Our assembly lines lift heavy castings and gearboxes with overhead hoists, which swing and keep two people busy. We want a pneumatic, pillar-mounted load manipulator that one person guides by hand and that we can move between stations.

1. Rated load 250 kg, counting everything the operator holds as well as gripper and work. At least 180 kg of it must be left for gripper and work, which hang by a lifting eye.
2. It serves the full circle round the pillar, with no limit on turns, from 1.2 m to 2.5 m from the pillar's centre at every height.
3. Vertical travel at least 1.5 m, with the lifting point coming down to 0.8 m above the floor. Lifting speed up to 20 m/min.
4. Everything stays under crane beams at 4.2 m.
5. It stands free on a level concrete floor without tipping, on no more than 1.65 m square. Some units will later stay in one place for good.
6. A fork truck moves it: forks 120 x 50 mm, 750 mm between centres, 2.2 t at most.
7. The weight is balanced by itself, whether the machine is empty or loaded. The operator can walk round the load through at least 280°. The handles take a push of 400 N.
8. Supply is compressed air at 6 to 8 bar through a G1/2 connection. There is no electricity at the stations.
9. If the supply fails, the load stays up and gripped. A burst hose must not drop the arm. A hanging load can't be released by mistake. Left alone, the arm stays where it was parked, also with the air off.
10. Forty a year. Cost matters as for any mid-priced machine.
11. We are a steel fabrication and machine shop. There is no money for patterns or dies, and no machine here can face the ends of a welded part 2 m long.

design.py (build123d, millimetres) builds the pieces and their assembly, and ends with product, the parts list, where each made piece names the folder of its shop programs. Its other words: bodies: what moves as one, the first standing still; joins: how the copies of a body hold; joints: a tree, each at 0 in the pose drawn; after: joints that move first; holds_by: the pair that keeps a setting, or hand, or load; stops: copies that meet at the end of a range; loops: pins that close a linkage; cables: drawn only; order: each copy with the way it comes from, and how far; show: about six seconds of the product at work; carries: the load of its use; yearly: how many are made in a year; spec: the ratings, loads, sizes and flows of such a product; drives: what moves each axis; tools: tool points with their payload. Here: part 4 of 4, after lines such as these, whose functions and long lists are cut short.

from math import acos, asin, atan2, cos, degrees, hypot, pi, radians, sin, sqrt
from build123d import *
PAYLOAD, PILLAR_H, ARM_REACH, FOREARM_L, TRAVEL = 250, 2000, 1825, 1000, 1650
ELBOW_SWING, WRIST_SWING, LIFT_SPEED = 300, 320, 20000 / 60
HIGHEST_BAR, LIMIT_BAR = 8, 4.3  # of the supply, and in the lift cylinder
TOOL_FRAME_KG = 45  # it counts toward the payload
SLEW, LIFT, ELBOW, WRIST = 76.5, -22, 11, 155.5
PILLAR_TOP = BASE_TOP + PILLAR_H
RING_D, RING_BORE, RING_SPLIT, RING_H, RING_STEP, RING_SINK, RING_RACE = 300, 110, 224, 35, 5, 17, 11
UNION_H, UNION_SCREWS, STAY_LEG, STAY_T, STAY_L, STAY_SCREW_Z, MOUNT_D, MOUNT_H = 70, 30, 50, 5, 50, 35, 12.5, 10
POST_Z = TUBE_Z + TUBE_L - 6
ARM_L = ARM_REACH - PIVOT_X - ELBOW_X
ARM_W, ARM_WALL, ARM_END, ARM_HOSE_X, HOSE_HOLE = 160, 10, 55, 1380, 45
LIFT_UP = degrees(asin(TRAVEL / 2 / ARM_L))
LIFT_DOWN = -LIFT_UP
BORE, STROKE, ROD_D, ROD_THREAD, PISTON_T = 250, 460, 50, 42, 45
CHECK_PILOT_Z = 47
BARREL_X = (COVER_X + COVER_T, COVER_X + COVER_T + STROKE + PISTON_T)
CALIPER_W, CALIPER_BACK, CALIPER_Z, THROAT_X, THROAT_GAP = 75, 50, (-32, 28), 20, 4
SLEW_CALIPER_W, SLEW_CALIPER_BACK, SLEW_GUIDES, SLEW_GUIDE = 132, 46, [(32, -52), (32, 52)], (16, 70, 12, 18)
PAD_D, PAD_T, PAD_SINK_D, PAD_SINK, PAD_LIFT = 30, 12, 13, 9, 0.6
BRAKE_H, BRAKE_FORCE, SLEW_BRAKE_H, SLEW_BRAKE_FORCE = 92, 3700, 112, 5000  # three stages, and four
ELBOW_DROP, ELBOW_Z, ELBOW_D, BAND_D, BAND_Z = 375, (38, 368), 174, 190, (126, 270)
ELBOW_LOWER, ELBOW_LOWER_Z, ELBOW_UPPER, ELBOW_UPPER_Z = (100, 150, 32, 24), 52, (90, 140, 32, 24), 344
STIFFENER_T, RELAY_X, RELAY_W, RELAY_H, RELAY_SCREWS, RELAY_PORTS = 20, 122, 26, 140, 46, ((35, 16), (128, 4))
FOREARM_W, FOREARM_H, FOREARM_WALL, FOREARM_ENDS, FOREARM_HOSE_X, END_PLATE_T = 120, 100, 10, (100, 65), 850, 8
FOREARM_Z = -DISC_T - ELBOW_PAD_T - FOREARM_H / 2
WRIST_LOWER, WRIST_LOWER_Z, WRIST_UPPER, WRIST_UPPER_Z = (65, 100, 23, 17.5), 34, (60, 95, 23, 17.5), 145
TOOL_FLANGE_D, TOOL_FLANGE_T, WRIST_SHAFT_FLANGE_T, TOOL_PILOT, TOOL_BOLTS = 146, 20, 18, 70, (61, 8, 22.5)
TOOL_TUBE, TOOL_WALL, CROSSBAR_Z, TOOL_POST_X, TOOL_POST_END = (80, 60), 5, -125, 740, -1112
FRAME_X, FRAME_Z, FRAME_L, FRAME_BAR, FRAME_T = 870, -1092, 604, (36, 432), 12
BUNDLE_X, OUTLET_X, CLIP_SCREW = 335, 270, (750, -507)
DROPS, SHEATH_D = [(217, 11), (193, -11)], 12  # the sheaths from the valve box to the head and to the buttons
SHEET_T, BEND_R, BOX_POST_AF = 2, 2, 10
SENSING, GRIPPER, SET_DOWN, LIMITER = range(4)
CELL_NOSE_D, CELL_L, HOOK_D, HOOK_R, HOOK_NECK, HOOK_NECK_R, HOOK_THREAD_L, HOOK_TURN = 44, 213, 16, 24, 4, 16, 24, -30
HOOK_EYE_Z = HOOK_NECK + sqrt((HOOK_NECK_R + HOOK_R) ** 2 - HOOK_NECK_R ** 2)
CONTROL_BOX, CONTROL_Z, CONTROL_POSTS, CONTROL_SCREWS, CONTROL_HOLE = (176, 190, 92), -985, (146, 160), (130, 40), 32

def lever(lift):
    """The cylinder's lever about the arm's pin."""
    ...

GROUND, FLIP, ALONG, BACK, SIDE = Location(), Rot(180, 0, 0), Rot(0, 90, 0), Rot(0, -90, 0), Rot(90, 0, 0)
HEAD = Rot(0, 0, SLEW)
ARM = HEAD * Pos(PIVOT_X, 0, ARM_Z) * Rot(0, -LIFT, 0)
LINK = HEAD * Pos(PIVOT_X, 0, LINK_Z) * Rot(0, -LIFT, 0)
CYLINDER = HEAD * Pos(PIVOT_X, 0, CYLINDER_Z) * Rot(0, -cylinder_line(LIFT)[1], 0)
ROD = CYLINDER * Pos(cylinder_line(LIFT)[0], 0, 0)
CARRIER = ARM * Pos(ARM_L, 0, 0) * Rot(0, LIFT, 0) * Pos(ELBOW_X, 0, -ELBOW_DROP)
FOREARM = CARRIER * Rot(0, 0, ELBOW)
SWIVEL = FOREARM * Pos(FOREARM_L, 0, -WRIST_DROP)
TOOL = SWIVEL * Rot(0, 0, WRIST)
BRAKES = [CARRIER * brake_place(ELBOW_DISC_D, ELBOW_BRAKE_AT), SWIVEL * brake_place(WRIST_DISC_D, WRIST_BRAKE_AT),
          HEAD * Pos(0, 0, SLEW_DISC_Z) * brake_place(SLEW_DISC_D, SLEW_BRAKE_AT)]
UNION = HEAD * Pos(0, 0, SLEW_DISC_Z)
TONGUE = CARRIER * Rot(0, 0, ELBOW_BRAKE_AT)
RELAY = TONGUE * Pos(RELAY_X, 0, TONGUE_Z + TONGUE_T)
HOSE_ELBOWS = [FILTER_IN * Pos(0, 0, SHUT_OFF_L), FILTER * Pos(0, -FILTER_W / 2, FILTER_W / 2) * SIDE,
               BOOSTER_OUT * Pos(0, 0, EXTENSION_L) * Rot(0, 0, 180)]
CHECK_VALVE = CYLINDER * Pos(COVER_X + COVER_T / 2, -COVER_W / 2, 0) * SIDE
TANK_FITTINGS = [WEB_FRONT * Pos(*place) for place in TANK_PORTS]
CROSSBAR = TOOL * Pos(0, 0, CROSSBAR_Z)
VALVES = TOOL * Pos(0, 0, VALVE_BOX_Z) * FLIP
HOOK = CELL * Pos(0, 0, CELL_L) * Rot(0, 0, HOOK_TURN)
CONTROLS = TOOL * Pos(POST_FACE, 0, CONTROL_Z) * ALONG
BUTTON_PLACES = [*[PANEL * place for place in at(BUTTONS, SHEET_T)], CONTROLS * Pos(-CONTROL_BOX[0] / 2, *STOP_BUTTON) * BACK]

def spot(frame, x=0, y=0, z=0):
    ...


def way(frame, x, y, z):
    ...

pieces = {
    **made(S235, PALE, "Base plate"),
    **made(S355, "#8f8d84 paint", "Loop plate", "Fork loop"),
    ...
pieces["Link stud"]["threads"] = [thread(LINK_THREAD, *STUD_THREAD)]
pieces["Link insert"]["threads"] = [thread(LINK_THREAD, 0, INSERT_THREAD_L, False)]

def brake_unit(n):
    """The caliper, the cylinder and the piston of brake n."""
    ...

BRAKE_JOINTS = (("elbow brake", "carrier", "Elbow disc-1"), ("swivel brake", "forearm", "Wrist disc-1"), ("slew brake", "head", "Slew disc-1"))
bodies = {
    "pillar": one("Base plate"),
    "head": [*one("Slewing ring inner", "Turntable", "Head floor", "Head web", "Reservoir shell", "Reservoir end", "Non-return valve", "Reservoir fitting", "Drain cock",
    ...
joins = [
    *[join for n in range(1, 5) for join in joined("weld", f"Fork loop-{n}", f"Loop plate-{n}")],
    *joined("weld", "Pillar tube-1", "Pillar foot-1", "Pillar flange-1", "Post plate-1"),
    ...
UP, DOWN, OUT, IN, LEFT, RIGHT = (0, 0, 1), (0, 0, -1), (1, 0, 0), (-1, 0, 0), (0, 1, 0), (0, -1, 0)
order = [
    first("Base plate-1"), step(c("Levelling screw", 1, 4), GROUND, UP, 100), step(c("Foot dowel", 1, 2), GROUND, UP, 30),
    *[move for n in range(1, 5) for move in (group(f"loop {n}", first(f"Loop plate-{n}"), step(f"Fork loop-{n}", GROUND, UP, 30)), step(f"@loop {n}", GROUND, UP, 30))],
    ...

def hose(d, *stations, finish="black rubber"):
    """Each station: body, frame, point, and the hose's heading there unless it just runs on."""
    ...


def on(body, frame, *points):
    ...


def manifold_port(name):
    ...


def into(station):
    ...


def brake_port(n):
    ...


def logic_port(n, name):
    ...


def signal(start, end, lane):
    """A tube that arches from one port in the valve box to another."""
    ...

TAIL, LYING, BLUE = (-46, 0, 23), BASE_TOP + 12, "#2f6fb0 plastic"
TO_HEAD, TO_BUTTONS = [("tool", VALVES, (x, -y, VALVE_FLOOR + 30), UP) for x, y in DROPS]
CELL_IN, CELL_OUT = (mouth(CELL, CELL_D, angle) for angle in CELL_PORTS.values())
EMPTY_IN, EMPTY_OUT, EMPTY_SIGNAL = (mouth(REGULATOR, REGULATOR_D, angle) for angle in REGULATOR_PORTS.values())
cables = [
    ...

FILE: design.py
    hose(20, ("head", HOSE_ELBOWS[2], TAIL, IN), ("head", HEAD, (-147, -88, 2388), (0, -1, -0.1)), ("head", HEAD, (-80, -155, 2376), (1, 0, -0.1)), ("head", HEAD, (40, -155, 2368), (1, 0, -0.1)),
         ("cylinder", CHECK_VALVE, TAIL, OUT)),
    hose(4, manifold_port("hold"), ("head", HEAD, (-18, -74, 2256), IN), ("head", HEAD, (-105, -79, 2310), (-1, 0, 1)), ("head", HEAD, (-146, -100, 2368), (0, -1, 0.3)),
         ("head", HEAD, (-80, -165, 2365), OUT), ("head", HEAD, (40, -175, 2364), OUT), ("cylinder", CHECK_VALVE, (-26, 0, CHECK_PILOT_Z), OUT)),
    # The bundle snakes through the arm and slides in its bush; its loop to the tool is long enough to lie round the end swivel at either stop.
    hose(16, manifold_port("bundle"), ("head", HEAD, (5, 0, 2740), UP), ("arm", ARM, (-ARM_END, 0, 57), OUT), ("arm", ARM, (60, 0, 57), OUT),
         *[("arm", ARM, (x, 52 * (-1) ** i, -52 * (-1) ** i), OUT) for i, x in enumerate(range(250, 1150, 170))],
         ("arm", ARM, (ARM_HOSE_X - 90, 0, -20), OUT), ("arm", ARM, (ARM_HOSE_X, 0, ARM_W / 2), (0.15, 0, 1)), ("carrier", CARRIER, (-190, 25, 572), (1, 0.3, 0)),
         ("carrier", CARRIER, (-35, 58, 515), (1, -0.1, -1)), ("carrier", CARRIER, (0, 0, ELBOW_Z[1] + 25), DOWN), ("forearm", FOREARM, (0, 0, FOREARM_Z + 45), DOWN),
         ("forearm", FOREARM, (70, 0, FOREARM_Z - 22), OUT), ("forearm", FOREARM, (FOREARM_HOSE_X - 250, 0, FOREARM_Z + 20), OUT),
         ("forearm", FOREARM, (FOREARM_HOSE_X - 70, 0, FOREARM_Z + 20), OUT), ("forearm", FOREARM, (FOREARM_HOSE_X, 0, FOREARM_Z - FOREARM_H / 2), DOWN),
         ("forearm", SWIVEL, (-225, 15, 82), (-1, 0, -0.4)), *on("tool", TOOL, (371, 165, 45), (480, 200, 20), (535, 160, 2), (490, 95, -8), (390, 35, -14)),
         ("tool", CROSSBAR, (BUNDLE_X, 0, TOOL_TUBE[1] / 2 + 18), DOWN)),
    hose(16, manifold_port("elbow"), ("head", HEAD, (25, 52, 2520), (0.2, 0, 1)), ("link", LINK, (0, 52, 53), OUT), ("link", LINK, (250, 42, 0), OUT), ("link", LINK, (800, 42, 0), OUT),
         ("arm", ARM, (1130, 45, -285), (1, 0, -0.6)), ("arm", ARM, (1290, 40, -385), (1, 0, -0.25)), ("carrier", CARRIER, (-210, 100, 70), (1, 0.3, 0)),
         ("carrier", CARRIER, (-40, 138, 75), OUT), ("carrier", TONGUE, (130, 125, 185), (1, -0.1, 0.4)), ("carrier", TONGUE, (208, 60, 210), RIGHT),
         ("carrier", RELAY, (RELAY_W / 2 + 10, 0, RELAY_PORTS[0][0]), IN)),
    hose(4, ("carrier", RELAY, (RELAY_W / 2 + 10, 0, RELAY_PORTS[1][0]), OUT), ("carrier", CARRIER, (178, -25, 296), (0.1, -1, -0.3)), ("carrier", CARRIER, (189, -89, 220), DOWN),
         ("carrier", CARRIER, (170, -55, 135), (-0.4, 0.7, -0.8)), brake_port(1)),
    hose(4, ("forearm", FOREARM, (FOREARM_HOSE_X, 13, FOREARM_Z - FOREARM_H / 2), DOWN), ("forearm", SWIVEL, (-70, 100, 105), (1, 0.8, -0.1)), ("forearm", SWIVEL, (75, 185, 95), OUT),
         ("forearm", BRAKES[1], (92, 40, 95), (0.3, -1, 0)), ("forearm", BRAKES[1], (70, -70, 105), (-1, -0.6, 0)), ("forearm", BRAKES[1], (22, -80, 110), IN), brake_port(2)),

    # In the tool: the bundle runs on to the valve box, and the gripper's tube comes back in it; a sheath of five tubes runs from there to the buttons
    hose(SHEATH_D, ("tool", CROSSBAR, (BUNDLE_X, 0, 18), DOWN), ("tool", CROSSBAR, (BUNDLE_X - 36, 18, -12), IN), ("tool", CROSSBAR, (DROPS[0][0] + 36, 20, 8), IN),
         ("tool", CROSSBAR, (*DROPS[0], -TOOL_TUBE[1] / 2), DOWN), TO_HEAD),
    hose(SHEATH_D, into(TO_BUTTONS), ("tool", CROSSBAR, (*DROPS[1], -TOOL_TUBE[1] / 2 + 5), UP), ("tool", CROSSBAR, (DROPS[1][0] + 40, -21, 14), OUT), ("tool", CROSSBAR, (BUNDLE_X + 40, -21, 6), OUT),
         ("tool", CROSSBAR, (TOOL_POST_X - 70, 0, 6), OUT), ("tool", CROSSBAR, (TOOL_POST_X - 8, 0, -55), DOWN), ("tool", TOOL, (TOOL_POST_X - 16, 0, CONTROL_Z + 50), DOWN),
         ("tool", CONTROLS, (0, 0, SHEET_T + 4), UP)),
    *[hose(4, ("tool", CONTROLS, (0, y, SHEET_T + 4), UP), ("tool", button, (0, y, -46), UP), finish=BLUE) for button in BUTTON_PLACES for y in (-4, 4)],
    hose(4, ("tool", CROSSBAR, (*DROPS[0], -TOOL_TUBE[1] / 2 + 5), UP), ("tool", CROSSBAR, (DROPS[0][0] + 16, 4, -6), OUT), ("tool", CROSSBAR, (OUTLET_X - 16, 0, -8), OUT),
         ("tool", CROSSBAR, (OUTLET_X, 0, TOOL_TUBE[1] / 2 - 19), UP), finish=BLUE),

    # In the valve box: pilot, the buttons' supply, gripper and set-down lock; hold and brake pass through
    hose(4, EMPTY_OUT, ("tool", VALVES, (212, 38, 90), IN), ("tool", VALVES, (198, 18, 82), (0.3, -1, -0.5)), into(TO_HEAD), finish=BLUE),
    hose(4, logic_port(LIMITER, "out"), ("tool", VALVES, (185, -30, 84), (1, -1, 0.5)), ("tool", VALVES, (213, -39, 91), OUT), into(EMPTY_IN), finish=BLUE),
    *[signal(*tube) for tube in (
        (TO_HEAD, logic_port(LIMITER, "in"), -14), (logic_port(LIMITER, "out"), CELL_IN, -44), (CELL_OUT, EMPTY_SIGNAL, 36),
        (TO_HEAD, logic_port(SENSING, "in"), -30), (logic_port(SENSING, "out"), TO_BUTTONS, 6),
        (TO_HEAD, logic_port(GRIPPER, "in"), -22), (logic_port(GRIPPER, "out"), TO_HEAD, -6), (TO_BUTTONS, logic_port(GRIPPER, "first"), 20),
        (CELL_OUT, logic_port(SET_DOWN, "first"), 30), (TO_BUTTONS, logic_port(SET_DOWN, "in"), 2), (logic_port(SET_DOWN, "out"), logic_port(GRIPPER, "second"), 0),
        (TO_BUTTONS, TO_HEAD, -2), (TO_BUTTONS, TO_HEAD, 2))],
]

LIFT_TORQUE = LIMIT_BAR / 10 * pi * BORE ** 2 / 4 * lever(0) / 1000
WORK, HAND = round((PAYLOAD - TOOL_FRAME_KG) * 9.81, -1), 400
PIN_AXIS = way(HEAD, *RIGHT)
LIFT_RANGE = [LIFT_DOWN - LIFT, LIFT_UP - LIFT]
ELBOW_RANGE = [-ELBOW_SWING / 2 - ELBOW, ELBOW_SWING / 2 - ELBOW]
HOOK_SEAT = spot(HOOK, z=HOOK_EYE_Z + HOOK_R - HOOK_D / 2)
WRIST_RANGE = [180 - WRIST_SWING / 2 - WRIST, 180 + WRIST_SWING / 2 - WRIST]

product = {
    "name": "Pillar-mounted pneumatic load manipulator, 250 kg",
    "yearly": 40,
    "pieces": pieces,
    "bodies": bodies,
    "joins": joins,
    "joints": [
        {"name": "slew", "type": "hinge", "on": "pillar", "moves": "head", "at": [0, 0, PILLAR_TOP + RING_H / 2], "axis": UP, "holds_by": "hand"},
        {"name": "lift", "type": "hinge", "on": "head", "moves": "arm", "at": spot(ARM), "axis": PIN_AXIS, "range": LIFT_RANGE},
        {"name": "link", "type": "hinge", "on": "head", "moves": "link", "at": spot(LINK), "axis": PIN_AXIS},
        {"name": "levelling", "type": "hinge", "on": "arm", "moves": "carrier", "at": spot(ARM, ARM_L), "axis": PIN_AXIS},
        {"name": "cylinder swing", "type": "hinge", "on": "head", "moves": "cylinder", "at": spot(CYLINDER), "axis": PIN_AXIS},
        {"name": "stroke", "type": "slide", "on": "cylinder", "moves": "rod", "at": spot(CYLINDER, BARREL_X[1]), "axis": way(CYLINDER, *OUT)},
        {"name": "elbow", "type": "hinge", "on": "carrier", "moves": "forearm", "at": spot(CARRIER, z=ELBOW_LOWER_Z), "axis": UP, "range": ELBOW_RANGE, "holds_by": "hand"},
        {"name": "end swivel", "type": "hinge", "on": "forearm", "moves": "tool", "at": spot(SWIVEL, z=WRIST_LOWER_Z), "axis": UP, "range": WRIST_RANGE, "holds_by": "hand"},
        # A released caliper hangs by its upper pad on the disc. As the piston comes out, it rises until the lower pad bites too.
        *[joint for (name, body, _), brake in zip(BRAKE_JOINTS, BRAKES) for joint in (
            {"name": f"{name} float", "type": "slide", "on": body, "moves": f"{name} caliper", "at": spot(brake, CALIPER_BACK if body != "head" else SLEW_GUIDES[0][0]), "axis": UP, "range": [0, PAD_LIFT]},
            {"name": name, "type": "slide", "on": f"{name} caliper", "moves": f"{name} pad", "at": spot(brake, z=PAD_T), "axis": DOWN, "range": [0, PAD_LIFT], "after": {f"{name} float": PAD_LIFT}})],
    ],
    "loops": [{"between": ["link", "carrier"], "at": spot(LINK, ARM_L), "axis": PIN_AXIS}, {"between": ["rod", "arm"], "at": spot(ROD), "axis": PIN_AXIS}],
    "stops": [
        {"joint": "lift", "at": LIFT_RANGE[0], "between": ["Buffer-1", "Stop collar-1"]}, {"joint": "lift", "at": LIFT_RANGE[1], "between": ["Buffer-3", "Stop collar-2"]},
        {"joint": "elbow", "at": ELBOW_RANGE[0], "between": ["Elbow disc-1", "Elbow buffer-2"]}, {"joint": "elbow", "at": ELBOW_RANGE[1], "between": ["Elbow disc-1", "Elbow buffer-1"]},
        *[{"joint": "end swivel", "at": end, "between": ["Stop sleeve-1", "Caliper-2"]} for end in WRIST_RANGE],
        *[{"joint": f"{name} float", "at": end, "between": [f"Brake pad-{pad}", disc]} for n, (name, _, disc) in enumerate(BRAKE_JOINTS, 1) for end, pad in ((0, 2 * n), (PAD_LIFT, 2 * n - 1))],
    ],
    "drives": [
        # The lift's torque is that at the limiter's pressure with the arm level, where the load asks most.
        {"joint": "lift", "by": ["Lift cylinder-1", "Piston rod-1"], "rated": round(LIFT_TORQUE), "peak": round(LIFT_TORQUE), "speed": round(degrees(LIFT_SPEED / ARM_L), 1)},
        # At a friction of 0.4 the brakes park the elbow with 370 N m, the end swivel with 340 and the slew with 275.
        *[{"joint": name, "by": brake_unit(n)[1:], "rated": force, "peak": force, "speed": 20}
          for n, ((name, _, _), force) in enumerate(zip(BRAKE_JOINTS, (BRAKE_FORCE, BRAKE_FORCE, SLEW_BRAKE_FORCE)), 1)],
    ],
    "tools": [{"on": "Hook-1", "at": HOOK_SEAT, "payload_kg": PAYLOAD}],
    "cables": cables,
    "order": order,
    "show": [
        {"move": {"lift": LIFT_RANGE[0], "elbow": -50, "end swivel": 60}, "seconds": 1.2},
        {"move": {"lift": 50}, "seconds": 1.6},
        {"move": {"slew": -110, "elbow": 60, "end swivel": -90}, "seconds": 2},
        {"move": {"lift": 0}, "seconds": 1.4},
        {"move": {joint: PAD_LIFT for name, _, _ in BRAKE_JOINTS for joint in (f"{name} float", name)}, "seconds": 0.3},
    ],
    # The work, or the job's gripper with it, hangs on the hook on the end swivel's axis, so that no swing takes it past the rated reach.
    "carries": [{"on": ["Hook-1"], "newtons": WORK}],
    "spec": {
        "grams": 2140000,  # the whole unit with its base
        "mates": [["Shut-off valve-1", "G1/2"], ["Wrist shaft-1", f"PCD {2 * TOOL_BOLTS[0]}"]],
        "loads": [
            {"on": "Hook-1", "newtons": 1.25 * WORK, "way": DOWN, "at": HOOK_SEAT},  # the proof load
            {"on": "Handle-1", "newtons": HAND, "way": DOWN},
            {"joint": "elbow", "newton_metres": HAND * (FOREARM_L + FRAME_X) / 1000}, {"joint": "end swivel", "newton_metres": HAND * FRAME_X / 1000},
            {"in": "Reservoir shell-1", "bar": HIGHEST_BAR},
        ],
        "flows": [
            {"of": "air", "bar": HIGHEST_BAR, "in": spot(GROUND, z=POST_Z - 20), "out": spot(UNION, z=UNION_H + 6), "bore": 9},
            {"of": "air", "bar": HIGHEST_BAR, "in": spot(TANK_FITTINGS[0], z=14), "out": spot(TANK_FITTINGS[1], z=14), "bore": 3.5},
        ],
    },
}
